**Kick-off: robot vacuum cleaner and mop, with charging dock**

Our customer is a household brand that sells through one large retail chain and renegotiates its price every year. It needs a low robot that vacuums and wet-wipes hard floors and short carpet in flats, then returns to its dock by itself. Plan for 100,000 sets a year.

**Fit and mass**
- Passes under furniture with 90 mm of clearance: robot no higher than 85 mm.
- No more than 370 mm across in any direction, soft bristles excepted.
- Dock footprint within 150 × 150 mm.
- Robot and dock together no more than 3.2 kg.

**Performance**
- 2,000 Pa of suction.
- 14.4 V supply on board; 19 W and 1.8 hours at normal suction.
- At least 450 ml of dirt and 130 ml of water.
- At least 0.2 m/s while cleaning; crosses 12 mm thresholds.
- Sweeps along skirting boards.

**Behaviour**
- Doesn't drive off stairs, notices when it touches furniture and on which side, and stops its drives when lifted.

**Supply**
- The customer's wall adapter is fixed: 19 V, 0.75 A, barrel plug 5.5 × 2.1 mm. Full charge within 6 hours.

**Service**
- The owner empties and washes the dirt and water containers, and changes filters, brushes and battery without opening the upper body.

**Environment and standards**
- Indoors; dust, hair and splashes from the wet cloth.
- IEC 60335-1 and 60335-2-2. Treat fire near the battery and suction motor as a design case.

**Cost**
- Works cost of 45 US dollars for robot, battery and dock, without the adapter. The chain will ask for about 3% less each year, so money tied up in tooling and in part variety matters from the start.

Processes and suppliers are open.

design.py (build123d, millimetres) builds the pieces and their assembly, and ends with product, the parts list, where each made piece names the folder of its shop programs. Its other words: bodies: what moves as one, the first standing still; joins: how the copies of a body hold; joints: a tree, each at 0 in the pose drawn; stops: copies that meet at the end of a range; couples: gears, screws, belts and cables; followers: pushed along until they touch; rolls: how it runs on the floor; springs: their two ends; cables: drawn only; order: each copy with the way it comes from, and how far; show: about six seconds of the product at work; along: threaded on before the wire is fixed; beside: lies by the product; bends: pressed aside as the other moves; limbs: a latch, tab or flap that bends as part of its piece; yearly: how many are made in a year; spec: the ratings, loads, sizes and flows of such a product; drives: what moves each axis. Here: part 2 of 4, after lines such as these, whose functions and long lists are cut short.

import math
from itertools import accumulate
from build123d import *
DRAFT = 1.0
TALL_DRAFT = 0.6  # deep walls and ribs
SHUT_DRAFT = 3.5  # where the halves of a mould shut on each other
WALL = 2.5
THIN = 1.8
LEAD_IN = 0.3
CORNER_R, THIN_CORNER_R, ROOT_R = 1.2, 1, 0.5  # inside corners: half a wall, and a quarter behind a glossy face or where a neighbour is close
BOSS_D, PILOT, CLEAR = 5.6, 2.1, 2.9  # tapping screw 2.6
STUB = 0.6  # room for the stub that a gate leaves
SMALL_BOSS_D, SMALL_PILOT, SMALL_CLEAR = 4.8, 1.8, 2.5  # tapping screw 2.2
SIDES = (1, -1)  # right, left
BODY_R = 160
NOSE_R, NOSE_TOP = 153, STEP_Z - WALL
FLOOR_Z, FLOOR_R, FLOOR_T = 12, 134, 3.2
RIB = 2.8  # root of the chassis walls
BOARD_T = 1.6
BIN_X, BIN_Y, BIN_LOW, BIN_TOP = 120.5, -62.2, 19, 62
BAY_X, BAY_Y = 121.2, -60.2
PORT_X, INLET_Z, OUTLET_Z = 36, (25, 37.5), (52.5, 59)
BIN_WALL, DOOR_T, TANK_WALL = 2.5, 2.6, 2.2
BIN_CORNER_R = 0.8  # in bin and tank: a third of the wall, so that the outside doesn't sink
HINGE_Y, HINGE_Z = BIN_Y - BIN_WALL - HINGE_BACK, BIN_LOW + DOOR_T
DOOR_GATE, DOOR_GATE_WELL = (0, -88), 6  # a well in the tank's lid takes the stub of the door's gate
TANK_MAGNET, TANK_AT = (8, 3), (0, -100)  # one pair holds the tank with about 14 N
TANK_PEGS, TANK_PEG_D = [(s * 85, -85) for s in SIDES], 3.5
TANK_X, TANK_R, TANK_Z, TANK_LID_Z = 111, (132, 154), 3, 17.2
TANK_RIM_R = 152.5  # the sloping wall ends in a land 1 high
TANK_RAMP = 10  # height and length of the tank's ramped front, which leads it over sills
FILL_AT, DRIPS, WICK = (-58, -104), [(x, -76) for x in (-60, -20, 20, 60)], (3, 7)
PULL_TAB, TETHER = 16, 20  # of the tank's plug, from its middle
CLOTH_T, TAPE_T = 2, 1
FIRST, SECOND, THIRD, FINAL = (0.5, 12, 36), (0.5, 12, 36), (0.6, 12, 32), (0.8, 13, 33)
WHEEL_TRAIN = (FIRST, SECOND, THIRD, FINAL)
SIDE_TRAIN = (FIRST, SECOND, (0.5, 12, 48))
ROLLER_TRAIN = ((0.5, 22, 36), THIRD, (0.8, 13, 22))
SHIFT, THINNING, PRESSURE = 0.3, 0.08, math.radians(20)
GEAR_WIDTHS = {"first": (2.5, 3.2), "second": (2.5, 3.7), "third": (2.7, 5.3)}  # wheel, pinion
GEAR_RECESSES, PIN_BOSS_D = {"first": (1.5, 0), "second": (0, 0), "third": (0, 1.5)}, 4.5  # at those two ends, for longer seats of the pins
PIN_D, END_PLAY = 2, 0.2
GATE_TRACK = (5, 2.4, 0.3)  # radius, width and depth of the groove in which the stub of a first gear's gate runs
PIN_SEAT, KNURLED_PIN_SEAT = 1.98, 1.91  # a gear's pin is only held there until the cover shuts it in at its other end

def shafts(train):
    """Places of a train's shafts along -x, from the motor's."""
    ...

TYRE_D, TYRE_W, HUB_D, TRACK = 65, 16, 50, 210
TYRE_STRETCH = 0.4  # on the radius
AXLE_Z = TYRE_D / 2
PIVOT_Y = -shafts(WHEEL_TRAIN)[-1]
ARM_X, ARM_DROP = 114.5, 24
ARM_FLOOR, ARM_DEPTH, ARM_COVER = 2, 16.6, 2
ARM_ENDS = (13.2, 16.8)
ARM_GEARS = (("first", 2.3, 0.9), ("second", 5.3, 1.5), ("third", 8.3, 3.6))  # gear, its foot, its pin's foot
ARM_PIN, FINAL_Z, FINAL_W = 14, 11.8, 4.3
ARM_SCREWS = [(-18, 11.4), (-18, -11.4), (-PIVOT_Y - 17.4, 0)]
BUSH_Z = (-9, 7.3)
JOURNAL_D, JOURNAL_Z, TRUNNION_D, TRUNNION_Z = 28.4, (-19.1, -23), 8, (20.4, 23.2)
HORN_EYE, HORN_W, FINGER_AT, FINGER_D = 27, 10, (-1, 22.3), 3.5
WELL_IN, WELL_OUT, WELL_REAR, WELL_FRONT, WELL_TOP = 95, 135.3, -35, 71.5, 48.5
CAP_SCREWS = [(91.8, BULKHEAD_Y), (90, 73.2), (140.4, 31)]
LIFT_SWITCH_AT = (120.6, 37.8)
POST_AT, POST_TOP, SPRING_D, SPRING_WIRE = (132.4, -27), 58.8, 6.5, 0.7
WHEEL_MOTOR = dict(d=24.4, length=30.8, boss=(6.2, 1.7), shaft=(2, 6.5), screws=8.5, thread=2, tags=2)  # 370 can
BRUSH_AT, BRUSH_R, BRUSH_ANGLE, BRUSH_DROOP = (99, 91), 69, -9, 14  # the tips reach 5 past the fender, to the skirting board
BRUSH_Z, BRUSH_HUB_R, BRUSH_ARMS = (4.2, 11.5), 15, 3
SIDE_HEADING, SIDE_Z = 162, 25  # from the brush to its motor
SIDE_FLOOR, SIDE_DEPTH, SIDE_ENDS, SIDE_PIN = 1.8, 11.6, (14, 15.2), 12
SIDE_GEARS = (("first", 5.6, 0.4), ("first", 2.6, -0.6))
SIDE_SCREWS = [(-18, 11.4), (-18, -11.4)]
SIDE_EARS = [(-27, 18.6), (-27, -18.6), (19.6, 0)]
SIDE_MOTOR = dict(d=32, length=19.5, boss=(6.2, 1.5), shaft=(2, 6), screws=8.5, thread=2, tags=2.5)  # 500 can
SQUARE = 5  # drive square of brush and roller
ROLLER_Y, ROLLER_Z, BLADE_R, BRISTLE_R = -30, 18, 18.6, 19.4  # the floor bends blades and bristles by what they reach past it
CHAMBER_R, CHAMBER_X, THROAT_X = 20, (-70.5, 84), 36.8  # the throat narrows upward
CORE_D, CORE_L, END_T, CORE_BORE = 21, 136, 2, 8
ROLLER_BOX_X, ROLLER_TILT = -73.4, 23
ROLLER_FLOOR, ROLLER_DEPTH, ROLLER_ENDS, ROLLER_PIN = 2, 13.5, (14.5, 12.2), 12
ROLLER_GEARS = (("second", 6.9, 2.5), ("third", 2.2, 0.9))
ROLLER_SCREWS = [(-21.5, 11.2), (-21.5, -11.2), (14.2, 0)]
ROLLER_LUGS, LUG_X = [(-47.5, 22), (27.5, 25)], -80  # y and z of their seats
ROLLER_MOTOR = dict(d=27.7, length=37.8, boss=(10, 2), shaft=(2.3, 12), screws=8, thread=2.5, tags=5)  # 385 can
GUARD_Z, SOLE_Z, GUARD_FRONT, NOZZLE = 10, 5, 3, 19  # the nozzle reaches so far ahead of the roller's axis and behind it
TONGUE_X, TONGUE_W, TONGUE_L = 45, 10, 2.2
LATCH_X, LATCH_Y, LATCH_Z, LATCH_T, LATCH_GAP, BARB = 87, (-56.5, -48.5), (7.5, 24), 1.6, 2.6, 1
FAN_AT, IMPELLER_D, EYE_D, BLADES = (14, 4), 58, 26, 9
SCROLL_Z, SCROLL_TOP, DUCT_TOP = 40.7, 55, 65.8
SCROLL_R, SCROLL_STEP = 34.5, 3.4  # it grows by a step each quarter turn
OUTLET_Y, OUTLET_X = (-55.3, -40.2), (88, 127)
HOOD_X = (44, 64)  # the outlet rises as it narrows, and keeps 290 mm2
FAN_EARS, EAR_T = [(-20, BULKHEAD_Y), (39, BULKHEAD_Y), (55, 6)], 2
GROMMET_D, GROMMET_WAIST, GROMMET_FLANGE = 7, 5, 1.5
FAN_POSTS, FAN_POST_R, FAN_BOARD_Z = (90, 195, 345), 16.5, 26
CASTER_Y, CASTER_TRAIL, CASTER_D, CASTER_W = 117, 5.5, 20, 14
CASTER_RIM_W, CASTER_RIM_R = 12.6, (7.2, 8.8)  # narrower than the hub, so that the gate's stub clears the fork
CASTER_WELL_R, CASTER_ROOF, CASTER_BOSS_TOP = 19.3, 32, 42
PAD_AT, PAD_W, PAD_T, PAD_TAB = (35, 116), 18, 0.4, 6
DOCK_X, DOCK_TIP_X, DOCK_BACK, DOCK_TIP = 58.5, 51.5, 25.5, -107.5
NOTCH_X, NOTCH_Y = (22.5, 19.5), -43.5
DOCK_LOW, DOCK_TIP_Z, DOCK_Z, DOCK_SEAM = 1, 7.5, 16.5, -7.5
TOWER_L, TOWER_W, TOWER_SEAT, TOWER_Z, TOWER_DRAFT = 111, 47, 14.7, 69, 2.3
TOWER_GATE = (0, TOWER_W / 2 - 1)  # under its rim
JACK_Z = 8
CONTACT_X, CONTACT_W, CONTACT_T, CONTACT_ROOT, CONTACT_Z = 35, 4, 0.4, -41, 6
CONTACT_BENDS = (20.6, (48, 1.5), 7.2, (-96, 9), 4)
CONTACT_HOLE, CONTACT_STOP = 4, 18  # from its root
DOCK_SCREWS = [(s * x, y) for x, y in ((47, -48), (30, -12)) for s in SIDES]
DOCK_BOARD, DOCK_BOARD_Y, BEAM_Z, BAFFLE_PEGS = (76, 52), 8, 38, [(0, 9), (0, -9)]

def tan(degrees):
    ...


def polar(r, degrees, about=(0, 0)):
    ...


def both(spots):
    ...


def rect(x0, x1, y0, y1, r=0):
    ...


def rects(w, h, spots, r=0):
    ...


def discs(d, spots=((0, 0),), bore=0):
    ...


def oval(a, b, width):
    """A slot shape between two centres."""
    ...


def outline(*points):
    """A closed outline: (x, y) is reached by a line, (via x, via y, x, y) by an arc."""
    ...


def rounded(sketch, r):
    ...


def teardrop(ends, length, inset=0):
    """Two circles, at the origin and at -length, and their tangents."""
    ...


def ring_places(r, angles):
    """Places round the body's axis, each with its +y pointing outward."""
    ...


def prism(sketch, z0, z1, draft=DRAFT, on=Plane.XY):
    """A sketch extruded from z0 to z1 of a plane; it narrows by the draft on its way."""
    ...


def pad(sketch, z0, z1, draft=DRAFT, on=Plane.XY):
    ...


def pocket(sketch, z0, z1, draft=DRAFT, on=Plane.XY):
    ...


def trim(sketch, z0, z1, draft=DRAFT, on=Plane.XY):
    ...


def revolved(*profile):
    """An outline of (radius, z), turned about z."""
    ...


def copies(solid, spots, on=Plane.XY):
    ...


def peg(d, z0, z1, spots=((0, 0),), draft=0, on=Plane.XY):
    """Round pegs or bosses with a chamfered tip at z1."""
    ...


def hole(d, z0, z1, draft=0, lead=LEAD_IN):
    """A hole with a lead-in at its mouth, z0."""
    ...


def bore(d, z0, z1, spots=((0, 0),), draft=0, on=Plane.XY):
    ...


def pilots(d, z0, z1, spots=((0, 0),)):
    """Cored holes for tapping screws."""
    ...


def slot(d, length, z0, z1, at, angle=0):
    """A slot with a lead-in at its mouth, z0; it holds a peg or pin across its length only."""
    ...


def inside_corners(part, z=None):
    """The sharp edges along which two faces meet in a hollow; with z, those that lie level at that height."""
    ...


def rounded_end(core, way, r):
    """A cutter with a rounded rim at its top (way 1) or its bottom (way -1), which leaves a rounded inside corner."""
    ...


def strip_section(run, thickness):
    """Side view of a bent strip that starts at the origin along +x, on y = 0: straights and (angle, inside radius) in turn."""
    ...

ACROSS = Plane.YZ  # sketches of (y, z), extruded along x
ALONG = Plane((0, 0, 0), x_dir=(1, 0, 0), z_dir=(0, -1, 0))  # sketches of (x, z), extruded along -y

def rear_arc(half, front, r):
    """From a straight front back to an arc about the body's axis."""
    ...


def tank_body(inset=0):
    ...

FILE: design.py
def under_ramp(wall=0):
    """Side view of all that lies under the tank's ramped front; with a wall, under the ramp's inner face."""
    rise = TANK_RAMP + wall * math.sqrt(2)
    return outline((BIN_Y + 1, TANK_Z - 1), (BIN_Y + 1, TANK_Z + rise + 1), (BIN_Y - rise - 1, TANK_Z - 1))


def tank_ramp():
    """It fills the tank's lower front corner, and reaches half a wall into the walls round it."""
    with BuildPart() as ramp:
        add(tank_body(TANK_WALL / 2))
        trim(under_ramp(TANK_WALL), -TANK_X, TANK_X, 0, ACROSS)
    return ramp.part


def make_tank():
    with BuildPart() as tank:
        add(tank_body())
        trim(discs(2 * TANK_RIM_R), TANK_LID_Z, TANK_Z)
        add(tank_body(TANK_WALL), mode=Mode.SUBTRACT)
        fillet(inside_corners(tank.part), BIN_CORNER_R)
        add(tank_ramp())
        pocket(under_ramp(), -TANK_X - 1, TANK_X + 1, 0, ACROSS)
        pad(rects(1.6, 40, [(s * 32, -98) for s in SIDES]), TANK_Z + TANK_WALL, TANK_LID_Z - 3, TALL_DRAFT)  # baffles
        bore(WICK[0] - 0.4, TANK_Z, TANK_Z + TANK_WALL, DRIPS)
    return tank.part


def finger_well(more=0):
    return Pos(*FILL_AT) * rect(-9 - more, 9 + more, PULL_TAB - 6 - more, PULL_TAB + 10 + more, 4 + more)


def plug_bed(more=0):
    """The recess in which the plug lies with its tab and its tether."""
    return Pos(*FILL_AT) * (oval((0, 0), (0, PULL_TAB), 17.6 + 2 * more) + oval((0, 0), (0, -TETHER), 8 + 2 * more))


def make_tank_lid():
    top = BIN_LOW - 0.2
    with BuildPart() as lid:
        pad(rear_arc(TANK_X, BIN_Y, TANK_RIM_R), TANK_LID_Z, top)
        pad(rounded(rear_arc(TANK_X - 2.4, BIN_Y - 2.4, TANK_R[1] - 6.3), 2) - rounded(rear_arc(TANK_X - 3.6, BIN_Y - 3.6, TANK_R[1] - 7.5), 0.8), TANK_LID_Z, TANK_LID_Z - 1.2)  # tongue
        pad(discs(TANK_MAGNET[0] + 3.4, [TANK_AT]), TANK_LID_Z, BIN_LOW - TANK_MAGNET[1] - 1.6)
        bore(TANK_MAGNET[0] + 0.1, top, BIN_LOW - TANK_MAGNET[1], [TANK_AT])
        pad(discs(DOOR_GATE_WELL + 3.2, [DOOR_GATE]), TANK_LID_Z, TANK_LID_Z - STUB)
        pocket(discs(DOOR_GATE_WELL, [DOOR_GATE]), top, top - STUB, 30)
        peg(TANK_PEG_D, top, HINGE_Z - 0.3, TANK_PEGS, DRAFT)  # they take the cloth's drag
        pad(plug_bed(1.6), TANK_LID_Z, top - 3.6, 0)
        pad(finger_well(1.6), TANK_LID_Z, top - 7.1)
        pocket(plug_bed(), top, top - 2, 0)
        add(rounded_end(prism(finger_well(), top, top - 5.5), -1, THIN_CORNER_R), mode=Mode.SUBTRACT)
        bore(11, top - 2, top - 3.6, [FILL_AT])
        bore(3, top - 2, top - 3.6, [(FILL_AT[0], FILL_AT[1] - TETHER)])
    return lid.part


def make_tank_plug():
    with BuildPart() as plug:
        add(revolved((0, 1.5), (7.8, 1.5), (8, 0), (5.7, 0), (5.7, -3.2), (5, -4), (3.8, -4), (3.9, 0), (0, 0)))
        pad(rect(-6, 6, 0, PULL_TAB, 3) + oval((0, 0), (0, -TETHER), 3.5) + discs(6, [(0, -TETHER)]), 0, 1.5, 0)  # pull tab and tether
        add(Pos(0, -TETHER) * revolved((0, 0), (1.6, 0), (1.6, -1.7), (2, -1.9), (1, -3.8), (0, -3.8)))  # barbed stud, which stays in the lid
        pocket(discs(0.8), 0, 1.5, 0)  # vent
    return plug.part


def cloth_outline():
    return rounded(rear_arc(TANK_X - 6, BIN_Y - TANK_RAMP, TANK_R[0] - 2), 2.5)


def make_cloth_tape():  # hook-and-loop sheet that holds and backs the whole cloth
    with BuildPart() as tape:
        pad(cloth_outline() - discs(WICK[0] + 1, DRIPS), 0, TAPE_T, 0)
    return tape.part


def make_mop_cloth():
    with BuildPart() as cloth:
        pad(cloth_outline(), 0, CLOTH_T, 0)
    return cloth.part


# ---------------------------------------------------------------- dock

def dock_outline(inset=0, short=0):
    tip = DOCK_TIP + inset + short
    half = [(DOCK_X - inset, DOCK_BACK - inset, 24 - inset), (DOCK_X - inset, DOCK_SEAM, 60), (DOCK_TIP_X - inset - short / 4, tip, 9 - inset),
            (NOTCH_X[0] + inset + short / 4, tip, 8 - inset), (NOTCH_X[1] + inset, NOTCH_Y + inset, 10 + inset)]
    corners = half + [(-x, y, r) for x, y, r in half[::-1]]
    with BuildSketch() as s:
        add(outline(*[(x, y) for x, y, r in corners]))
        for x, y, r in corners:
            fillet(s.vertices().sort_by_distance((x, y, 0))[0], r)
    return s.sketch


def dock_body(inset=0):
    """A wedge on two prongs, whose tips slope."""
    with BuildPart() as body:
        loft([Pos(0, 0, DOCK_LOW) * dock_outline(inset), Pos(0, 0, DOCK_Z + 1) * dock_outline(inset + 0.9, 5.5)], ruled=True)
        trim(outline((DOCK_TIP - 1, DOCK_LOW), (DOCK_TIP - 1, DOCK_TIP_Z - inset), (DOCK_SEAM, DOCK_Z - inset), (40, DOCK_Z - inset), (40, DOCK_LOW)), -70, 70, 0, ACROSS)
    return body.part


def tower_outline(inset=0):
    return oval(((TOWER_W - TOWER_L) / 2, 0), ((TOWER_L - TOWER_W) / 2, 0), TOWER_W - 2 * inset)


DOCK_FLOOR_TOP, DOCK_BOSS_Z = DOCK_LOW + THIN, 5.2
JACK_X = DOCK_X - 2.8  # the socket's face


def dock_room():
    """Its roof is lower under the tower's seat."""
    room, seat = dock_body(2), TOWER_SEAT - THIN
    low = rounded_end(room & prism(rect(-70, 70, DOCK_TIP, 40), 0, seat, 0), 1, THIN_CORNER_R)
    return rounded_end(room, 1, THIN_CORNER_R) - (prism(tower_outline(-1.5), seat - 1.5, DOCK_Z, 0) - low)


def jack_hole():
    return prism(discs(6.4, [(0, JACK_Z)]), DOCK_X + 1, DOCK_X - 3.5, 0, ACROSS)


def make_dock_base():
    under = TOWER_SEAT - THIN
    with BuildPart() as base:
        add(dock_body())
        add(dock_room(), mode=Mode.SUBTRACT)
        pocket(tower_outline(-0.15), DOCK_Z, TOWER_SEAT, 0)
        pocket(rects(3, 2.2, [TOWER_GATE], 1), TOWER_SEAT, TOWER_SEAT - STUB)  # for the stub of the tower's gate
        pocket(rects(CONTACT_W + 1, 21, [(s * CONTACT_X, -75) for s in SIDES], 0.8), DOCK_Z, 6)
        pad(rects(CONTACT_W + 2, 1.2, both([(CONTACT_X, CONTACT_ROOT - CONTACT_STOP)])), 10.5, CONTACT_Z + CONTACT_T - 0.3)  # ribs that preload the contacts
        for s in SIDES:
            pocket(outline((s * (DOCK_X - 0.7), DOCK_SEAM), (s * (DOCK_X + 1), DOCK_SEAM - 1.2), (s * (DOCK_X + 1), DOCK_SEAM + 1.2)), DOCK_LOW, DOCK_Z, -1.8)  # seam line
        pad(rects(6, 5.6, [(s * DOCK_BOARD[0] / 2, DOCK_BOARD_Y + BOARD_T / 2) for s in SIDES]), TOWER_SEAT, TOWER_SEAT + 13, TALL_DRAFT)  # board guides
        pocket(rects(DOCK_BOARD[0] + 0.3, BOARD_T + 0.2, [(0, DOCK_BOARD_Y + BOARD_T / 2)]), TOWER_SEAT, TOWER_SEAT + 13, -TALL_DRAFT)
        pocket(rect(-22, 22, -12, DOCK_BOARD_Y - 0.5, 3), TOWER_SEAT, under)  # for the leads
        for x, y in DOCK_SCREWS:
            peg(SMALL_BOSS_D, under + 0.2 if y > -TOWER_W / 2 else 11.6, DOCK_BOSS_Z, [(x, y)], DRAFT)
        pilots(SMALL_PILOT, DOCK_BOSS_Z, 10.8, DOCK_SCREWS)
        add(jack_hole(), mode=Mode.SUBTRACT)
    return base.part


def make_dock_floor():
    roots = [(s * CONTACT_X, CONTACT_ROOT - CONTACT_HOLE) for s in SIDES]
    with BuildPart() as floor:
        pad(dock_outline(2.4, 0.6), DOCK_FLOOR_TOP, DOCK_LOW)
        pad(discs(8.4, DOCK_SCREWS), DOCK_FLOOR_TOP, DOCK_BOSS_Z)
        pocket(discs(5, DOCK_SCREWS), DOCK_LOW, DOCK_BOSS_Z - THIN)
        pocket(discs(SMALL_CLEAR, DOCK_SCREWS), DOCK_BOSS_Z - THIN, DOCK_BOSS_Z, 0)
        pad(rects(SMALL_BOSS_D, 7, roots, 1), DOCK_FLOOR_TOP, CONTACT_Z)
        pad(rects(1.2, 6, [(x + s * (CONTACT_W / 2 + 0.9), y) for x, y in roots for s in SIDES]), DOCK_FLOOR_TOP, CONTACT_Z + 0.6)  # fences that line the contacts up
        pilots(SMALL_PILOT, CONTACT_Z, DOCK_LOW, roots)
        pad(rect(JACK_X - 16, JACK_X - 2, -6.3, 6.3), DOCK_FLOOR_TOP, JACK_Z - 2)  # cradle of the socket
        pocket(rect(JACK_X - 14.1, JACK_X, -4.6, 4.6), JACK_Z - 4.5, JACK_Z, -DRAFT)
    return floor.part


def make_dock_tower():
    with BuildPart() as tower:
        pad(tower_outline(), TOWER_SEAT, TOWER_Z, TOWER_DRAFT)
        fillet(tower.faces().sort_by(Axis.Z)[-1].edges(), 1)
        pocket(tower_outline(2), TOWER_SEAT, TOWER_Z - 2, TOWER_DRAFT)
        fillet(inside_corners(tower.part), ROOT_R)
    return tower.part


def make_dock_contact():
    with BuildPart() as contact:
        pad(strip_section(CONTACT_BENDS, CONTACT_T), -CONTACT_W / 2, CONTACT_W / 2, 0, ALONG)
        pocket(discs(2.4, [(CONTACT_HOLE, 0)]), 0, CONTACT_T, 0)
    return contact.part


def make_dock_baffle():
    with BuildPart() as baffle:
        pad(rect(-5.2, 5.2, -12, 12, 1.5), 0, 1.6)
        pad(rect(-5, 5, -5.5, 5.5, 1.5), 1.6, 25)
        pocket(rect(-3.5, 3.5, -4, 4, 0.5), 0, 23.5)
        pocket(rect(-1, 1, -3, 3), 25, 23.5)  # slit of the narrow beam
        peg(2.4, 0, -2.6, BAFFLE_PEGS)
    return baffle.part


# ---------------------------------------------------------------- gears and gear cases

def gear_outline(module, count, shift):
    """Involute teeth, one of them on +x."""
    pitch = module * count / 2
    base, tip, root = pitch * math.cos(PRESSURE), pitch + module * (0.95 + shift), pitch - module * (1.25 - shift)
    involute = lambda angle: math.tan(angle) - angle
    half = lambda r: math.degrees((math.pi / 2 + 2 * shift * math.tan(PRESSURE) - THINNING) / count + involute(PRESSURE) - involute(math.acos(base / r)))
    foot = max(base, root)
    mid, points = (foot + tip) / 2, []
    for tooth in range(count):
        at = lambda r, way: polar(r, tooth * 360 / count + way * half(max(r, foot)))
        points += [at(root, -1), at(foot, -1), (*at(mid, -1), *at(tip, -1)), at(tip, 1), (*at(mid, 1), *at(foot, 1)), at(root, 1)]
    return outline(*points)


def pinion_outline(stage):
    return gear_outline(stage[0], stage[1], SHIFT)


def wheel_outline(stage):
    return gear_outline(stage[0], stage[2], -SHIFT)


def compound_gear(name, driven, driving):
    (wheel, pinion), (low, high) = GEAR_WIDTHS[name], GEAR_RECESSES[name]
    with BuildPart() as gear:
        pad(wheel_outline(driven), 0, wheel, 0)
        pad(pinion_outline(driving), wheel, wheel + pinion, 0)
        if low:
            pocket(discs(PIN_BOSS_D + 0.6), 0, low)
        if high:
            pocket(discs(PIN_BOSS_D + 0.6), wheel + pinion, wheel + pinion - high)
        bore(PIN_D + 0.15, low, wheel + pinion)
    return gear.part


def make_first_gear():
    return compound_gear("first", FIRST, SECOND)


def make_second_gear():
    return compound_gear("second", SECOND, THIRD)


def make_third_gear():
    return compound_gear("third", THIRD, FINAL)


PINION_W, ROLLER_PINION_W = 3.6, 7.6


def make_motor_pinion():
    with BuildPart() as pinion:
        pad(pinion_outline(FIRST), 0, PINION_W, 0)
        bore(WHEEL_MOTOR["shaft"][0] - 0.04, 0, PINION_W)
    return pinion.part


def make_roller_pinion():
    with BuildPart() as pinion:
        pad(pinion_outline(ROLLER_TRAIN[0]), 0, ROLLER_PINION_W, 0)
        pocket(discs(7.6, bore=4.8), 0, ROLLER_PINION_W - 1.8)
        bore(ROLLER_MOTOR["shaft"][0] - 0.04, 0, ROLLER_PINION_W)
    return pinion.part


def span(train):
    return -shafts(train)[-1]


def thrust_faces(train, name, foot):
    """Where the bosses of case and cover end, a gear's end play away from it; only in the arms does its wheel lie toward the case."""
    low, high = GEAR_RECESSES[name][::1 if train == WHEEL_TRAIN else -1]
    return foot + low - END_PLAY, foot + sum(GEAR_WIDTHS[name]) - high + END_PLAY


def case_inside(train, ends, floor, depth, gears, screws):
    """Hollows a gear case, and gives it its screw bosses and the seats of its gears' pins."""
    pocket(teardrop(ends, span(train), 2), depth, floor, TALL_DRAFT)
    pad(discs(SMALL_BOSS_D + 0.3, screws), 0, depth, TALL_DRAFT)
    pilots(SMALL_PILOT, depth, depth - 6, screws)
    pocket(discs(2.2, screws), 0, depth - 7.4)
    for x, (name, foot, pin_foot) in zip(shafts(train)[1:], gears):
        face = thrust_faces(train, name, foot)[0]
        pad(discs(PIN_BOSS_D, [(x, 0)]), floor, face)
        if pin_foot < floor / 3:
            pad(discs(PIN_BOSS_D, [(x, 0)]), 0, pin_foot - 1.2)
        bore(PIN_SEAT, face, pin_foot, [(x, 0)])


def case_cover(train, ends, depth, thickness, gears, pin, screws, slotted=()):
    """The flat cover of a gear case, with the bosses that take the pins' other ends; slotted gears have a slot along the row of shafts."""
    pad(teardrop(ends, span(train), 0.15) + discs(SMALL_BOSS_D + 0.4, screws), depth, depth + thickness)
    pocket(discs(SMALL_CLEAR, screws), depth, depth + thickness, 0)
    for x, (name, foot, pin_foot) in zip(shafts(train)[1:], gears):
        face = thrust_faces(train, name, foot)[1]
        pad(discs(PIN_BOSS_D, [(x, 0)]), depth, face)
        if name in slotted:
            slot(PIN_D + 0.05, PIN_D + 0.35, face, pin_foot + pin + 0.1, (x, 0))
        else:
            bore(PIN_D + 0.05, face, pin_foot + pin + 0.1, [(x, 0)])


def gate_track(train, face, way):
    r, width, depth = GATE_TRACK
    pocket(discs(2 * r + width, [(shafts(train)[1], 0)], 2 * r - width), face, face + way * depth, 30)


def motor_screws(motor):
    return [(0, s * motor["screws"]) for s in SIDES]


def motor_seat(motor, z0, z1):
    bore(motor["boss"][0] + 0.1, z0, z1)
    pocket(discs(motor["thread"] + 0.3, motor_screws(motor)), z0, z1, 0)


# ---------------------------------------------------------------- wheel arms: the pivot on z, the axle at -x

AXLE = [(-PIVOT_Y, 0)]
AXLE_D, AXLE_HEAD, AXLE_L, KNURLED_BORE = 3.96, (6.2, 1.2), 30.8, 3.87
AXLE_TIP_D, HUB_BORE = 3.5, 3.41  # the hub's knurl, 3.7 over its crests, passes the gear and both bushes
AXLE_Z_HEAD = FINAL_Z + FINAL_W - 1
WHEEL_MID = TRACK / 2 - ARM_X


def make_arm_case():
    can = WHEEL_MOTOR["d"] / 2
    with BuildPart() as case:
        pad(teardrop(ARM_ENDS, PIVOT_Y), 0, ARM_DEPTH, TALL_DRAFT)
        pad(discs(JOURNAL_D + 1.6), 0, ARM_FLOOR)
        case_inside(WHEEL_TRAIN, ARM_ENDS, ARM_FLOOR, ARM_DEPTH, ARM_GEARS, ARM_SCREWS)
        add(revolved((can + 0.15, 0), (JOURNAL_D / 2 + 0.8, 0), (JOURNAL_D / 2 + 0.6, JOURNAL_Z[0]), (JOURNAL_D / 2, JOURNAL_Z[0]), (JOURNAL_D / 2 - 0.06, JOURNAL_Z[1] + LEAD_IN),
                     (JOURNAL_D / 2 - LEAD_IN, JOURNAL_Z[1]), (can + 0.7, JOURNAL_Z[1]), (can + 0.4, JOURNAL_Z[1] + LEAD_IN)))  # motor tube, which is the inner journal
        motor_seat(WHEEL_MOTOR, 0, ARM_FLOOR)
        pad(discs(12, AXLE), 0, BUSH_Z[0])
        pad(discs(12, AXLE), ARM_FLOOR, BUSH_Z[1] + 4)
        fillet(inside_corners(case.part, ARM_FLOOR) + inside_corners(case.part, 0).filter_by(lambda edge: edge.is_closed), ROOT_R)
        gate_track(WHEEL_TRAIN, ARM_FLOOR, -1)
        pocket(discs(6.8, AXLE), BUSH_Z[1], BUSH_Z[0], TALL_DRAFT)
        add([copies(hole(7.92, *seat, lead=1.1), AXLE) for seat in ((BUSH_Z[0], BUSH_Z[0] + 4), (BUSH_Z[1] + 4, BUSH_Z[1]))], mode=Mode.SUBTRACT)  # sintered bushes 4 x 8 x 4
    return case.part


HORN_Z = (ARM_DEPTH, ARM_DEPTH + 2.7)


def arm_cover(hand):
    half, top = HORN_W / 2, HORN_EYE + 3.6
    with BuildPart() as cover:
        case_cover(WHEEL_TRAIN, ARM_ENDS, ARM_DEPTH, ARM_COVER, ARM_GEARS, ARM_PIN, ARM_SCREWS, ("first", "second"))  # the most loaded pin places the cover
        pad(outline((half, 0), (half, hand * (top - half)), (0, hand * top, -half, hand * (top - half)), (-half, 0)), *HORN_Z, 0)  # horn
        pocket(discs(2.4, [(0, hand * HORN_EYE)]), *HORN_Z, 0)
        peg(FINGER_D, ARM_DEPTH, ARM_DEPTH - 9.6, [(FINGER_AT[0], hand * FINGER_AT[1])], TALL_DRAFT)  # trips the lift switch
        pad(discs(TRUNNION_D + 3), ARM_DEPTH + ARM_COVER, TRUNNION_Z[0])
        peg(TRUNNION_D, *TRUNNION_Z)
        pocket(discs(4.6), ARM_DEPTH, TRUNNION_Z[1] - 1.6)
    return cover.part


def make_right_arm_cover():
    return arm_cover(1)


def make_left_arm_cover():
    return arm_cover(-1)


def make_final_gear():
    with BuildPart() as gear:
        pad(wheel_outline(FINAL), 0, FINAL_W, 0)
        pocket(discs(19.6, bore=9.6), FINAL_W, 2.2)
        pocket(discs(AXLE_HEAD[0] + 0.4), FINAL_W, FINAL_W - 1)
        bore(KNURLED_BORE, FINAL_W - 1, 0)
    return gear.part


def axle_profile():
    r, tip, step, (head, high) = AXLE_D / 2, AXLE_TIP_D / 2, WHEEL_MID - AXLE_Z_HEAD, AXLE_HEAD
    return [(0, -AXLE_L), (tip - LEAD_IN, -AXLE_L), (tip, 0.5 - AXLE_L), (tip, step), (r, step + 0.4), (r, 0), (head / 2, 0), (head / 2, high - 0.3), (head / 2 - 0.3, high), (0, high)]


def make_axle():
    with BuildPart() as axle:
        add(revolved(*axle_profile()))
    return axle.part


def tyre_keys(r, more=0):
    """Six lugs that key the stretched tyre to its hub."""
    return rects(3.6 + 2 * more, 1.6, ring_places(r, range(30, 360, 60)))


def make_wheel_hub():
    r, half = HUB_D / 2, TYRE_W / 2
    with BuildPart() as hub:
        add(revolved((0, -half), (r - 0.6, -half), (r - 0.1, 0.5 - half), (r, 0), (r - 0.1, half - 0.5), (r - 0.6, half), (r - 2, half), (r - 2.25, 2 - half), (0, 2 - half)))
        pad(rects(1.4, r - 3, ring_places(r / 2, range(0, 360, 60))), 2 - half, -1.5)
        pad(discs(8.6), 2 - half, 0)
        fillet(inside_corners(hub.part), ROOT_R)
        pad(tyre_keys(r), -1.5, 1.5, 0)
        bore(HUB_BORE, 0, 1.5 - half)
    return hub.part


def make_tyre():
    r, half, lugs, gap, high = HUB_D / 2 - TYRE_STRETCH, TYRE_W / 2, 16, 6, 3
    with BuildPart() as tyre:
        add(revolved((r, -half), (TYRE_D / 2 - 0.8, -half), (TYRE_D / 2, 0.8 - half), (TYRE_D / 2, half - 0.8), (TYRE_D / 2 - 0.8, half), (r, half)))
        pocket(tyre_keys(r, 0.1), -1.6, 1.6, 0)
        pocket(rects(gap, 2 * high, ring_places(TYRE_D / 2, [(k + 0.5) * 360 / lugs for k in range(lugs)]), THIN_CORNER_R), -half - 1, half + 1, 0)  # lugs straight across, which step on to a sill
    return tyre.part


def saddle(d):
    """Side view of the open seat of a journal in a wall of the wheel well."""
    r, top = d / 2 + 0.15, WELL_TOP + 1
    return outline((PIVOT_Y - r, AXLE_Z), (PIVOT_Y, AXLE_Z - r, PIVOT_Y + r, AXLE_Z), (PIVOT_Y + r + 0.3, top), (PIVOT_Y - r - 0.3, top))


def switch_pegs(at, angle=0):
    return [polar(s * 3.25, angle, at) for s in SIDES]


CAP_TOP = WELL_TOP + THIN


def make_right_pivot_cap():
    rear_stop = PIVOT_Y - HORN_W / 2 / math.cos(math.radians(ARM_DROP)) - (CAP_TOP - AXLE_Z) * tan(ARM_DROP)
    with BuildPart() as cap:
        pad((rect(87, 141, 33, 76.8, 3) + oval((CAP_SCREWS[2][0], 40), CAP_SCREWS[2], 7.6)) & discs(2 * (NOSE_R - RIB - 0.1)), WELL_TOP, CAP_TOP, 0)
        for x, d, low in ((WELL_IN - RIB / 2, JOURNAL_D, 6.5), (WELL_OUT + RIB / 2, TRUNNION_D, 2.8)):  # legs with the upper halves of the bearings
            pad(rects(2.2, d + 0.4, [(x, PIVOT_Y)]), WELL_TOP, AXLE_Z + low, TALL_DRAFT)
            pocket(discs(d + 0.3, [(PIVOT_Y, AXLE_Z)]), x - 2, x + 2, 0, ACROSS)
        pocket(rect(ARM_X + HORN_Z[0] - 0.6, ARM_X + HORN_Z[1] + 0.6, rear_stop, PIVOT_Y + HORN_W / 2) + rect(120.5, 132, 50.5, 58.5), WELL_TOP, CAP_TOP, 0)  # the slot's ends stop the horn
        pocket(rect(100, 112, 45, 67, 3) + discs(CLEAR, CAP_SCREWS), WELL_TOP, CAP_TOP, 0)
        pad(rects(1.4, 36, [(97, 56)]) + rects(1.4, 23, [(116, 62)]), CAP_TOP, CAP_TOP + 3)
        peg(1.95, CAP_TOP, CAP_TOP + 5, switch_pegs(LIFT_SWITCH_AT))
    return cap.part


def make_left_pivot_cap():
    with BuildPart() as cap:
        add(make_right_pivot_cap())
        mirror(about=Plane.YZ, mode=Mode.REPLACE)
    return cap.part


SPRING_ENDS = (POST_AT[1] + 3.6, PIVOT_Y - HORN_W / 2)


def make_wheel_spring():
    with BuildPart() as spring:
        pad(discs(SPRING_D, bore=SPRING_D - 2 * SPRING_WIRE), 0, SPRING_ENDS[1] - SPRING_ENDS[0], 0)
    return spring.part


# ---------------------------------------------------------------- side drives: the motor on z, the brush at -x

SIDE_OUT = [(-span(SIDE_TRAIN), 0)]
SIDE_GEAR_Z, SIDE_PLATE_TOP = (2.8, 5.3), SIDE_DEPTH + THIN
SHAFT_END = BRUSH_Z[1] + 0.2 - SIDE_Z


def make_side_case():
    with BuildPart() as case:
        pad(teardrop(SIDE_ENDS, span(SIDE_TRAIN)), 0, SIDE_DEPTH, TALL_DRAFT)
        case_inside(SIDE_TRAIN, SIDE_ENDS, SIDE_FLOOR, SIDE_DEPTH, SIDE_GEARS, SIDE_SCREWS)
        pad(discs(10.5, SIDE_OUT), SIDE_FLOOR, SIDE_GEAR_Z[0] - END_PLAY)
        peg(11, 0, SHAFT_END + 1.5, SIDE_OUT, DRAFT)
        bore(7.4, SIDE_GEAR_Z[0] - END_PLAY, SHAFT_END, SIDE_OUT, TALL_DRAFT)
    return case.part


def make_side_plate():
    with BuildPart() as plate:
        for x, y in SIDE_EARS:
            pad(oval((x, y), (x, y / 2) if y else (x / 2, 0), 7), SIDE_DEPTH, SIDE_PLATE_TOP)
        case_cover(SIDE_TRAIN, SIDE_ENDS, SIDE_DEPTH, THIN, SIDE_GEARS, SIDE_PIN, SIDE_SCREWS)
        pocket(discs(CLEAR, SIDE_EARS), SIDE_DEPTH, SIDE_PLATE_TOP, 0)
        motor_seat(SIDE_MOTOR, SIDE_PLATE_TOP, SIDE_DEPTH)
        pad(discs(9.6, SIDE_OUT), SIDE_DEPTH, 9.2)
        bore(6.2, 9.2, SIDE_DEPTH + 0.3, SIDE_OUT)
        gate_track(SIDE_TRAIN, SIDE_DEPTH, 1)
    return plate.part


def make_brush_gear():
    low, high = SIDE_GEAR_Z
    with BuildPart() as gear:
        pad(wheel_outline(SIDE_TRAIN[-1]), low, high, 0)
        pad(discs(7.2), low, SHAFT_END, TALL_DRAFT)
        pad(rects(SQUARE - 0.2, SQUARE - 0.2, [(0, 0)], 0.6), SHAFT_END, SHAFT_END - 4)
        pad(discs(7.6), high, 9)
        peg(6, 9, SIDE_DEPTH)
        pocket(discs(3.4), SIDE_DEPTH, SHAFT_END + 3, TALL_DRAFT)
        pilots(SMALL_PILOT, SHAFT_END - 4, SHAFT_END + 3)
    return gear.part


TUFT_D, TUFT_ROOT, TUFT_BEND = 2.6, (7, 8.6), 7.8


def tuft_plane(arm):
    """The root of a tuft in its hub; z runs along the bristles."""
    return Plane(Rot(0, 0, arm * 360 / BRUSH_ARMS) * Pos(TUFT_ROOT[0], 0, TUFT_ROOT[1]) * Rot(0, 90 + BRUSH_DROOP, 0))


def make_brush_hub(drilled=True):
    low, high = BRUSH_Z
    with BuildPart() as hub:
        pad(discs(2 * BRUSH_HUB_R + 1), high, high - 1.5)
        pad(rects(4.4, BRUSH_HUB_R - 3, ring_places((BRUSH_HUB_R + 3) / 2, range(0, 360, 360 // BRUSH_ARMS))), high - 1.5, low)
        pad(discs(9.4), high - 1.5, low)
        pocket(rects(SQUARE, SQUARE, [(0, 0)], 0.5), high, high - 3.8)
        pocket(discs(1.3, both([(1.55, 1.55), (1.55, -1.55)])), high - 3.8, high - 3.8 - STUB, 0)  # room for the gate's stub on the gear's square
        pocket(discs(4.8), low, low + 1.9)
        pocket(discs(SMALL_CLEAR), low, high, 0)
        for arm in range(BRUSH_ARMS if drilled else 0):
            pocket(discs(TUFT_D), 0, BRUSH_HUB_R, 0, tuft_plane(arm))
    return hub.part


def make_tuft():
    held, length = BRUSH_HUB_R - TUFT_ROOT[0] + 1, BRUSH_R - TUFT_ROOT[0]
    with BuildPart() as tuft:
        pad(discs(TUFT_D - 0.05), 0, held, 0)
        with BuildSketch(Plane.XY.offset(held)):
            Circle((TUFT_D - 0.05) / 2)
        with BuildSketch(Pos(-5 / 16 * TUFT_BEND, 0, (held + length) / 2)):
            Ellipse(1.15, 2.4)
        with BuildSketch(Pos(-TUFT_BEND, 0, length)):
            Ellipse(1, 3.5)
        loft()
    return tuft.part


# ---------------------------------------------------------------- roller, its drive and its guard

ROLLER_MOTOR_AT = polar(span(ROLLER_TRAIN), ROLLER_TILT, (ROLLER_Y, ROLLER_Z))
ROLLER_BOX = Location(Plane((ROLLER_BOX_X, *ROLLER_MOTOR_AT), x_dir=(0, *polar(1, ROLLER_TILT)), z_dir=(-1, 0, 0)))

ROLLER_OUT = [(-span(ROLLER_TRAIN), 0)]
ROLLER_GEAR_Z, SOCKET_D, SOCKET_OUT, PEG_L, ROLLER_JOURNAL = (2.3, 6.3), 11, 1.5, 6.5, 6
ROLLER_GEAR_END = ROLLER_DEPTH - END_PLAY  # its journal ends 0.8 short of the cover, which leaves room for the gate's stub


def make_roller_case():
    with BuildPart() as case:
        pad(teardrop(ROLLER_ENDS, span(ROLLER_TRAIN)), 0, ROLLER_DEPTH, TALL_DRAFT)
        for y, z in ROLLER_LUGS:  # slotted lugs, level in the robot
            out, grow = math.copysign(1, y), (ROLLER_BOX_X - LUG_X) * tan(TALL_DRAFT)
            lug = prism(rect(y + out * 3.8, y - out * 11, z - grow, z + WALL + grow), ROLLER_BOX_X, LUG_X - 4, TALL_DRAFT, ACROSS)
            add(ROLLER_BOX.inverse() * (lug - prism(oval((LUG_X, y), (LUG_X - 6, y), CLEAR), z - 1, z + WALL + 1, 0)))
        case_inside(ROLLER_TRAIN, ROLLER_ENDS, ROLLER_FLOOR, ROLLER_DEPTH, ROLLER_GEARS, ROLLER_SCREWS)
        motor_seat(ROLLER_MOTOR, 0, ROLLER_FLOOR)
        bore(SOCKET_D + 0.2, ROLLER_FLOOR, 0, ROLLER_OUT)
    return case.part


def make_roller_cover():
    face = ROLLER_GEAR_Z[1] + 4 + END_PLAY
    with BuildPart() as cover:
        case_cover(ROLLER_TRAIN, ROLLER_ENDS, ROLLER_DEPTH, 2, ROLLER_GEARS, ROLLER_PIN, ROLLER_SCREWS)
        pad(discs(7.4, ROLLER_OUT), ROLLER_DEPTH, face)
        bore(3.7, face, ROLLER_DEPTH + 0.6, ROLLER_OUT)
    return cover.part


def make_roller_gear():
    low, high = ROLLER_GEAR_Z
    with BuildPart() as gear:
        pad(wheel_outline(ROLLER_TRAIN[-1]), low, high, 0)
        peg(SOCKET_D, low, -SOCKET_OUT)
        pad(discs(5), high, high + 4)
        peg(3.5, high + 4, ROLLER_GEAR_END)
        pocket(rects(SQUARE + 0.3, SQUARE + 0.3, [(0, 0)], 0.4), -SOCKET_OUT, high - 1.8, TALL_DRAFT)
        pocket(discs(1.8), high - 1.8, high + 3)
    return gear.part


SLOT = (2.6, 5, 6.2, 8.6)  # mouth, width, bottom and shoulder of the core's T-slots


def core_points():
    mouth, wide, bottom, shoulder = SLOT[0] / 2, SLOT[1] / 2, *SLOT[2:]
    flat, corner = CORE_D / 2, CORE_D / 2 * tan(22.5)
    quarter = [(flat, -corner), (flat, -mouth), (shoulder, -mouth), (shoulder, -wide), (bottom, -wide), (bottom, wide), (shoulder, wide), (shoulder, mouth), (flat, mouth), (flat, corner)]
    return [polar(math.hypot(x, y), math.degrees(math.atan2(y, x)) + turn) for turn in range(0, 360, 90) for x, y in quarter]


def make_roller_core():
    with BuildPart() as core:
        pad(outline(*core_points()) - rects(CORE_BORE, CORE_BORE, [(0, 0)]), -CORE_L / 2, CORE_L / 2, 0)
    return core.part


def blade_points(r, tip):
    mouth, wide, bottom, shoulder = SLOT[0] / 2 - 0.1, SLOT[1] / 2 - 0.1, SLOT[2], SLOT[3] - 0.1
    half = [(bottom, wide), (shoulder, wide), (shoulder, mouth), (CORE_D / 2, mouth), (r, tip / 2)]
    return half + [(x, -y) for x, y in half[::-1]]


def make_roller_blade():
    with BuildPart() as blade:
        pad(outline(*blade_points(BLADE_R, 1)), -CORE_L / 2, CORE_L / 2, 0)
    return blade.part


def make_bristle_strip():
    with BuildPart() as strip:
        pad(outline(*blade_points(BRISTLE_R, 4.4)), -CORE_L / 2, CORE_L / 2, 0)
    return strip.part


def roller_end():
    """The disc that shuts the slots, and the square plug that is pressed into the core."""
    pad(discs(CORE_D + 4), 0, END_T)
    pad(rects(CORE_BORE + 0.09, CORE_BORE + 0.09, [(0, 0)], 0.5), 0, -7, 0)
    pad(rects(CORE_BORE + 0.09, CORE_BORE + 0.09, [(0, 0)], 0.5), -7, -8, 15)
    pocket(discs(4.6), -8, 0)


def make_drive_end():
    with BuildPart() as end:
        roller_end()
        pad(rects(SQUARE, SQUARE, [(0, 0)], 0.6), END_T, END_T + PEG_L - 1, TALL_DRAFT)
        pad(rects(SQUARE - 0.15, SQUARE - 0.15, [(0, 0)], 0.6), END_T + PEG_L - 1, END_T + PEG_L, 15)
        pocket(discs(2.2), 0, END_T + PEG_L - 1.5)
    return end.part


def make_idle_end():
    with BuildPart() as end:
        roller_end()
        peg(ROLLER_JOURNAL, END_T, END_T + 6)
        pocket(discs(2.8), 0, END_T + 4.5)
    return end.part


def chamber_section(more=0, about=(ROLLER_Y, ROLLER_Z)):
    """Side view of the roller's chamber."""
    r, (y, z), drop = CHAMBER_R + more, about, ROLLER_Z - FLOOR_Z
    return outline((y - r - 0.15, z - drop), (y - r, z), (y, z + r, y + r, z), (y + r + 0.15, z - drop))


BEARING_X = (CORE_L / 2 + END_T + 0.3, CORE_L / 2 + END_T + 6.3)


def make_roller_bearing():
    wide = BEARING_X[1] - BEARING_X[0]
    with BuildPart() as block:
        pad(chamber_section(-0.15, (0, 0)) & rect(-25, 25, -25, CHAMBER_R - STUB), 0, wide, TALL_DRAFT)  # its crown is flat, for the gate's stub
        pocket(chamber_section(-1.9, (0, 0)) & rect(-20, 20, FLOOR_Z - ROLLER_Z + 1.7, CHAMBER_R - STUB - THIN), wide, THIN)
        pad(discs(ROLLER_JOURNAL + 3.8), THIN, wide)
        bore(ROLLER_JOURNAL + 0.2, 0, wide)
    return block.part


NOZZLE_Y, NOZZLE_X = (ROLLER_Y - NOZZLE, ROLLER_Y + NOZZLE), CORE_L / 2 + END_T + 0.2
CASE_X = (ROLLER_BOX_X - ROLLER_DEPTH - 2.4, ROLLER_BOX_X + 0.3)  # the gear case, where it passes the guard
CATCH_FACE, LATCH_OUT = FLOOR_Z + FLOOR_T + 0.1, LATCH_X + 2 * LATCH_T + LATCH_GAP


def tongue_rooms():
    return prism(rects(TONGUE_W, 2 * TONGUE_L, both([(TONGUE_X, GUARD_FRONT)])), FLOOR_Z, CATCH_FACE + 2, SHUT_DRAFT)


def latch_room(s):
    """Its rear edge leans forward, so that the latch swings through its window."""
    (rear, front), (low, top) = LATCH_Y, LATCH_Z
    plan = rect(s * (LATCH_X - 2), s * (LATCH_OUT + BARB + 0.45), rear - 2, front + 2)
    swing = outline((rear + 0.1, low), (rear, FLOOR_Z), (rear + 1.6, top), (front - (top - FLOOR_Z) * tan(SHUT_DRAFT), top), (front, FLOOR_Z), (front - 0.1, low))
    return prism(plan, low, top, SHUT_DRAFT) & prism(swing, -WELL_IN, WELL_IN, 0, ACROSS)


def latch(s):
    """A U-spring; its free leg has a square barb, and ends in a tab that a finger presses inward with about 5 N."""
    (low, top), middle = LATCH_Z, (LATCH_X + LATCH_OUT) / 2
    bend, tip = top - 0.1 - (LATCH_OUT - LATCH_X) / 2, LATCH_OUT + BARB + 0.1
    section = [(LATCH_X, FLOOR_Z), (LATCH_X + 0.1, bend), (middle, top - 0.2, LATCH_OUT - 0.1, bend), (LATCH_OUT - 0.05, CATCH_FACE + 3.5), (tip, CATCH_FACE + 0.4), (tip, CATCH_FACE), (LATCH_OUT, CATCH_FACE),
               (LATCH_OUT - 0.1, low), (LATCH_OUT - LATCH_T + 0.05, low), (LATCH_OUT - LATCH_T - 0.1, bend), (middle, top - 0.2 - LATCH_T, LATCH_X + LATCH_T + 0.1, bend), (LATCH_X + LATCH_T, FLOOR_Z)]
    spring = prism(outline(*section), -LATCH_Y[1] - 1, -LATCH_Y[0] + 1, 0, ALONG) & latch_room(1)
    return spring if s > 0 else spring.mirror(Plane.YZ)


def guard_windows():
    """Holes in the chassis' floor for the guard's tongues and latches."""
    tongues = rects(TONGUE_W + 0.3, 5.8, both([(TONGUE_X, GUARD_FRONT + 0.2 - 2.9)]))
    return tongues + rects(LATCH_OUT - LATCH_X + 0.3, LATCH_Y[1] - LATCH_Y[0] + 0.8, both([((LATCH_X + LATCH_OUT) / 2 - 0.05, sum(LATCH_Y) / 2 - 0.15)]))


def make_roller_guard():
    (rear, front), half, back = NOZZLE_Y, LATCH_X + LATCH_T, BAY_Y - 1
    sole = outline((GUARD_FRONT + 1, FLOOR_Z), (GUARD_FRONT + 1, GUARD_Z + 0.5), (front + 3, SOLE_Z), (ROLLER_Y - 6, SOLE_Z), (rear - 3, GUARD_Z), (back, GUARD_Z), (back, FLOOR_Z))
    with BuildPart() as guard:
        pad(rect(-half, half, BAY_Y, GUARD_FRONT, 2) + rect(1 - WELL_IN, 0, rear + 4, GUARD_FRONT, 2), FLOOR_Z, SOLE_Z)
        trim(sole, -WELL_IN, WELL_IN, 0, ACROSS)  # its ramp leads the nozzle and the gear case over edges
        for x0, x1 in (CASE_X, (-NOZZLE_X, NOZZLE_X)):
            pocket(rect(x0, x1, back, front), GUARD_Z, SOLE_Z, -DRAFT)
        for x0, x1 in ((-WELL_IN, CASE_X[0] - 2), (NOZZLE_X + 2, WELL_IN)):  # three runners are left: two shut the nozzle's ends
            add(rounded_end(prism(rect(x0, x1, back, front), GUARD_Z, SOLE_Z, -DRAFT), 1, ROOT_R), mode=Mode.SUBTRACT)
        pocket(rect(-NOZZLE_X, NOZZLE_X, rear, front) + rect(*CASE_X, ROLLER_Y - 11, front + 0.8), FLOOR_Z, SOLE_Z, 0)
        core = prism(outline((GUARD_FRONT - 2.4, FLOOR_Z), (GUARD_FRONT - 2.5, GUARD_Z + 1), (front + 2.7, SOLE_Z + 2), (front + 2.6, FLOOR_Z)), -WELL_IN, WELL_IN, 0, ACROSS)
        add(rounded_end(core & prism(rect(3 - WELL_IN, half - 2, front, GUARD_FRONT), FLOOR_Z, SOLE_Z), -1, ROOT_R), mode=Mode.SUBTRACT)
        ramp = prism(outline((rear - 1, FLOOR_Z), (BAY_Y + 1.6, INLET_Z[0]), (BAY_Y + 0.14, INLET_Z[0]), (BAY_Y, FLOOR_Z)), -THROAT_X, THROAT_X, 0, ACROSS)
        add(ramp & prism(rect(ROOT_R - THROAT_X, THROAT_X - ROOT_R, BAY_Y - 1, rear + 1), FLOOR_Z, INLET_Z[0], SHUT_DRAFT))  # leads the dirt up to the bin
        hollow = prism(rounded(outline((rear - 1.2, GUARD_Z - 2), (BAY_Y + 2, INLET_Z[0] - 4), (BAY_Y + 1.8, GUARD_Z - 2)), ROOT_R), -PORT_X, PORT_X, 0, ACROSS)
        add(hollow & prism(rect(2 - PORT_X, PORT_X - 2, BAY_Y, rear), GUARD_Z, INLET_Z[0]), mode=Mode.SUBTRACT)
        pad(rect(BEARING_X[1] + 0.1, BEARING_X[1] + 2.1, ROLLER_Y - 12, ROLLER_Y + 12), FLOOR_Z, ROLLER_Z + 4)  # keeps the roller in its socket
        roots = inside_corners(guard.part, FLOOR_Z).filter_by(Axis.Y).sort_by(Axis.X)
        fillet([*roots[:2], roots[-1]], ROOT_R)  # both sides of the ramp, and the keeper's back
        hook = outline((GUARD_FRONT - 3, FLOOR_Z), (GUARD_FRONT, FLOOR_Z), (GUARD_FRONT + 0.05, CATCH_FACE), (GUARD_FRONT + 3, CATCH_FACE), (GUARD_FRONT + 3, CATCH_FACE + 2), (GUARD_FRONT - 3, CATCH_FACE + 2))
        add(prism(hook, -half, half, 0, ACROSS) & tongue_rooms())  # the guard is hooked in by these, and swung up
        add([latch(s) for s in SIDES])
    return guard.part


SCRAPER = [(NOZZLE_Y[0] + y, z) for y, z in ((0, GUARD_Z), (-10, GUARD_Z), (-10, GUARD_Z - 1.2), (-1.6, GUARD_Z - 1.2), (1.8, 0.1), (2.8, 0.3), (0, GUARD_Z - 1.2))]


def make_scraper():
    with BuildPart() as scraper:
        pad(outline(*SCRAPER), -CORE_L / 2, CORE_L / 2, 0, ACROSS)
    return scraper.part


# ---------------------------------------------------------------- fan and duct

def scroll_outline(more=0, end=0):
    """A spiral of three arcs, and the outlet that leads behind the right wheel."""
    step, points = SCROLL_STEP / 2, []
    for k, (dx, dy, a0, a1) in enumerate(((-step, step, -45 + 2.6 * more, 90), (-step, -step, 90, 180), (step, -step, 180, 270))):
        centre, r = (FAN_AT[0] + dx, FAN_AT[1] + dy), SCROLL_R + k * SCROLL_STEP + more
        points += [polar(r, a0, centre), (*polar(r, (a0 + a1) / 2, centre), *polar(r, a1, centre))]
    (x0, x1), low, high = OUTLET_X, OUTLET_Y[0] - more, OUTLET_Y[1] + more
    return outline(*points, (x0, low), (x1 + end, low), (x1 + end, high), (x0, high))


def fan_posts():
    return [polar(FAN_POST_R, angle) for angle in FAN_POSTS]


def make_scroll():
    floor, posts = SCROLL_Z + THIN, [polar(FAN_POST_R, angle, FAN_AT) for angle in FAN_POSTS]
    with BuildPart() as scroll:
        pad(scroll_outline(THIN), SCROLL_Z, SCROLL_TOP, TALL_DRAFT)
        for ear in FAN_EARS:
            pad(oval(ear, FAN_AT, GROMMET_WAIST + 4), SCROLL_Z, SCROLL_Z + EAR_T)
        pocket(scroll_outline(0, 2), SCROLL_TOP, floor, TALL_DRAFT)
        pocket(discs(GROMMET_WAIST - 0.1, FAN_EARS) + discs(5, [FAN_AT]), SCROLL_Z, SCROLL_Z + EAR_T, 0)
        peg(SMALL_BOSS_D + 0.2, SCROLL_Z, FAN_BOARD_Z, posts, TALL_DRAFT)
        pilots(SMALL_PILOT, FAN_BOARD_Z, FAN_BOARD_Z + 7, posts)
        pocket(discs(2.2, posts), floor, FAN_BOARD_Z + 8.4)
        fillet(inside_corners(scroll.part, floor) + inside_corners(scroll.part, SCROLL_Z), THIN_CORNER_R)
    return scroll.part


MOUTH_Y, MOUTH_Z = BAY_Y, OUTLET_Z[0] - THIN


def duct_outline(more=0, end=0):
    """From the bin's outlet it tapers to the fan's eye."""
    r, half = EYE_D / 2 + 5 + more, PORT_X + more
    knees = [(s * half, -40) for s in SIDES]
    right, left = [polar(r, math.degrees(math.atan2(y - FAN_AT[1], x - FAN_AT[0]) + s * math.acos(r / math.dist((x, y), FAN_AT))), FAN_AT) for s, (x, y) in zip(SIDES, knees)]  # tangents
    with BuildSketch() as s:
        add(outline((-half, MOUTH_Y - end), (half, MOUTH_Y - end), knees[0], right, (*polar(r, 90, FAN_AT), *left), knees[1]))
        fillet(s.vertices().group_by(Axis.Y)[1], r)
    return s.sketch


def duct_mouth():
    return prism(rect(-PORT_X - THIN, PORT_X + THIN, MOUTH_Y, -46), SCROLL_TOP, MOUTH_Z, TALL_DRAFT)


def hood(inside=False):
    """The raised roof of the outlet, or the room under it."""
    (x0, x1), wall, end, lean = HOOD_X, THIN * inside, OUTLET_X[1] + 3 * inside, (NOSE_TOP - SCROLL_TOP) * tan(SHUT_DRAFT)
    slope = outline((x0, SCROLL_TOP - wall), (x0, SCROLL_TOP + THIN - wall), (x1, NOSE_TOP - wall), (end - lean, NOSE_TOP - wall), (end, SCROLL_TOP - wall))
    plan = scroll_outline(0 if inside else THIN - 0.15, 2)
    body = prism(plan, SCROLL_TOP - wall, NOSE_TOP, TALL_DRAFT) & prism(slope, 20, -BAY_Y, 0, ALONG)
    return rounded_end(body, 1, THIN_CORNER_R) if inside else body


def make_duct():
    floor, half = SCROLL_TOP + THIN, PORT_X + THIN
    with BuildPart() as duct:
        pad(rect(-BAY_X, BODY_R, 2 * BAY_Y, -BAY_Y), SCROLL_TOP, floor, 0)
        pad(duct_outline(THIN), SCROLL_TOP, DUCT_TOP, TALL_DRAFT)
        fillet(inside_corners(duct.part, floor), THIN_CORNER_R)
        trim(scroll_outline(THIN - 0.15, -1), SCROLL_TOP, DUCT_TOP, 0)  # the scroll's lid
        pad(duct_outline(THIN), SCROLL_TOP, DUCT_TOP, TALL_DRAFT)
        add(prism(outline((-47, SCROLL_TOP), (-53.4, MOUTH_Z), (BAY_Y, MOUTH_Z), (BAY_Y, SCROLL_TOP)), -half, half, 0, ACROSS) & duct_mouth())
        above = prism(rounded(outline((30, floor), (-48, floor), (-54, OUTLET_Z[0]), (-65, OUTLET_Z[0]), (-65, DUCT_TOP + 3), (30, DUCT_TOP + 3)), 2), -half, half, 0, ACROSS)
        add(rounded_end(prism(duct_outline(0, 2), DUCT_TOP, OUTLET_Z[0], TALL_DRAFT) & above, -1, THIN_CORNER_R), mode=Mode.SUBTRACT)
        add(hood())
        add(hood(inside=True), mode=Mode.SUBTRACT)
        pad((scroll_outline(-0.1, -3) - scroll_outline(-1.2)) - rect(HOOD_X[0] - 1, 200, BAY_Y, -20), SCROLL_TOP, SCROLL_TOP - 1, 0)  # tongue of the weld
        bore(EYE_D, floor, SCROLL_TOP, [FAN_AT])
    return duct.part


def make_duct_cover():
    with BuildPart() as cover:
        pad(duct_outline(THIN - 0.1), DUCT_TOP, DUCT_TOP + THIN)
        pad(rect(0.15 - PORT_X, PORT_X - 0.15, MOUTH_Y, MOUTH_Y + THIN), DUCT_TOP, OUTLET_Z[1], TALL_DRAFT)  # top of the mouth
        fillet(inside_corners(cover.part, DUCT_TOP).sort_by(Axis.Y)[-1], THIN_CORNER_R)
        pad(duct_outline(-0.15) - duct_outline(-1.3, 1), DUCT_TOP, DUCT_TOP - 1.2, 0)  # tongue of the weld
    return cover.part


IMPELLER_Z, BLADE_Z, FAN_SHAFT = SCROLL_Z + THIN + 0.8, (1.5, 8.2), 3


def make_impeller():
    inner, outer = EYE_D / 2 + 1.3, IMPELLER_D / 2 - 0.2
    with BuildSketch() as blades:
        for k in range(BLADES):  # swept back
            at = lambda r, sweep, way: polar(r, k * 360 / BLADES - sweep + way * math.degrees(0.75 / r))
            mid = (inner + outer) / 2
            add(outline(at(inner, 0, 1), (*at(mid, 22, 1), *at(outer, 38, 1)), at(outer, 38, -1), (*at(mid, 22, -1), *at(inner, 0, -1))))
    with BuildPart() as impeller:
        pad(discs(IMPELLER_D), 0, BLADE_Z[0])
        pad(blades.sketch, *BLADE_Z)
        add(revolved((0, BLADE_Z[0]), (4.6, BLADE_Z[0]), (3.4, 3), (3.2, 7), (0, 7)))
        bore(FAN_SHAFT - 0.04, 0, 7)
    return impeller.part


def make_impeller_shroud():
    r, z = EYE_D / 2, BLADE_Z[1]
    with BuildPart() as shroud:
        add(revolved((r + 0.1, z - 1), (r + 1.2, z - 1), (r + 1.25, z), (IMPELLER_D / 2, z), (IMPELLER_D / 2, z + 1.3), (r + 1.3, z + 1.3), (r + 1.2, z + 3), (r + 0.1, z + 3), (r, z)))
    return shroud.part


def make_exhaust_foam():
    with BuildPart() as foam:
        pad(rects(30, 30, [(0, 0)], 1), 0, 4, 0)
    return foam.part


# ---------------------------------------------------------------- caster, pads and battery door

FORK_TOP, STEM_Z, COLLAR_D, CLIP_GROOVE = CASTER_ROOF - 1.5, (23.3, 44.2), 7, (CASTER_BOSS_TOP + 0.1, CASTER_BOSS_TOP + 0.75)
CASTER_AXLE, SKID_Z, FORK_RIM = [(-CASTER_TRAIL, CASTER_D / 2)], (3, 15.6), FLOOR_Z + 0.6


def caster_pin_hole():
    return prism(discs(KNURLED_PIN_SEAT, CASTER_AXLE), -12, 12, 0, ACROSS)


def fork_cup():
    r = CASTER_WELL_R - 1
    return revolved((0, FORK_TOP), (r - 2.5, FORK_TOP), (r - 1, FORK_TOP - 1.5), (r, FORK_RIM), (0, FORK_RIM))


def make_caster_fork():
    r, roof, (low, high) = CASTER_WELL_R - 1, FORK_TOP - 2, SKID_Z
    skid = outline((-r - 1, FORK_TOP), (-r - 1, FORK_RIM), (-CASTER_TRAIL - 1.5, low), (2, low), (r + 1, high), (r + 1, FORK_TOP))
    with BuildPart() as fork:
        add(fork_cup())
        add(revolved((0, FORK_RIM), (r - THIN, FORK_RIM), (r - THIN - 0.95, roof), (0, roof)), mode=Mode.SUBTRACT)
        pad(rects(2.4, 30, [(s * (CASTER_W / 2 + 1.3), 15 - CASTER_TRAIL - 4.5) for s in SIDES]) & discs(2 * r - 2.4), roof, low, TALL_DRAFT)  # cheeks
        pad(discs(8), roof, STEM_Z[0] - 0.3)
        fillet(inside_corners(fork.part), ROOT_R)
        trim(skid, -r - 1, r + 1, 0, ACROSS)  # one slope over the cup's front and the cheeks lifts the roller on to a 15 mm step
        bore(KNURLED_BORE, FORK_TOP, STEM_Z[0] - 0.3)
        add(caster_pin_hole(), mode=Mode.SUBTRACT)
    return fork.part


def make_caster_roller():
    r, half, rim, (inner, outer) = CASTER_D / 2, CASTER_W / 2, CASTER_RIM_W / 2, CASTER_RIM_R
    with BuildPart() as roller:
        add(revolved((0, -half), (inner - 1, -half), (inner - 1, -rim), (outer, -rim), (r, 0, outer, rim), (inner - 1, rim), (inner - 1, half), (0, half)))
        for s in SIDES:
            pocket(discs(2 * inner, bore=5.4), s * half, s * 1)
        bore(PIN_D + 0.15, half, -half)
    return roller.part


def stem_profile(grooved):
    r, (low, high) = AXLE_D / 2, STEM_Z
    groove = [(r, CLIP_GROOVE[0]), (1.6, CLIP_GROOVE[0]), (1.6, CLIP_GROOVE[1]), (r, CLIP_GROOVE[1])] if grooved else []  # E-clip DIN 6799 3.2
    return [(0, low), (r - LEAD_IN, low), (r, low + 0.5), (r, FORK_TOP), (COLLAR_D / 2, FORK_TOP), (COLLAR_D / 2, CASTER_ROOF), (r, CASTER_ROOF), *groove, (r, high - 0.5), (r - LEAD_IN, high), (0, high)]


def make_caster_stem():
    with BuildPart() as stem:
        add(revolved(*stem_profile(True)))
    return stem.part


PAD_BEND, PAD_LEG = (90, 0.4), 5.4
PAD_SLOT_Y = PAD_W / 2 + 0.6 + PAD_BEND[1] + PAD_T / 2


def make_charging_pad():
    with BuildPart() as contact:
        pad(strip_section((PAD_W / 2 + 0.6, PAD_BEND, PAD_LEG), PAD_T), -PAD_TAB / 2, PAD_TAB / 2, 0, ACROSS)
        mirror(about=Plane.XZ)
        pad(rects(PAD_W, PAD_W, [(0, 0)], 2), 0, PAD_T, 0)
    return contact.part
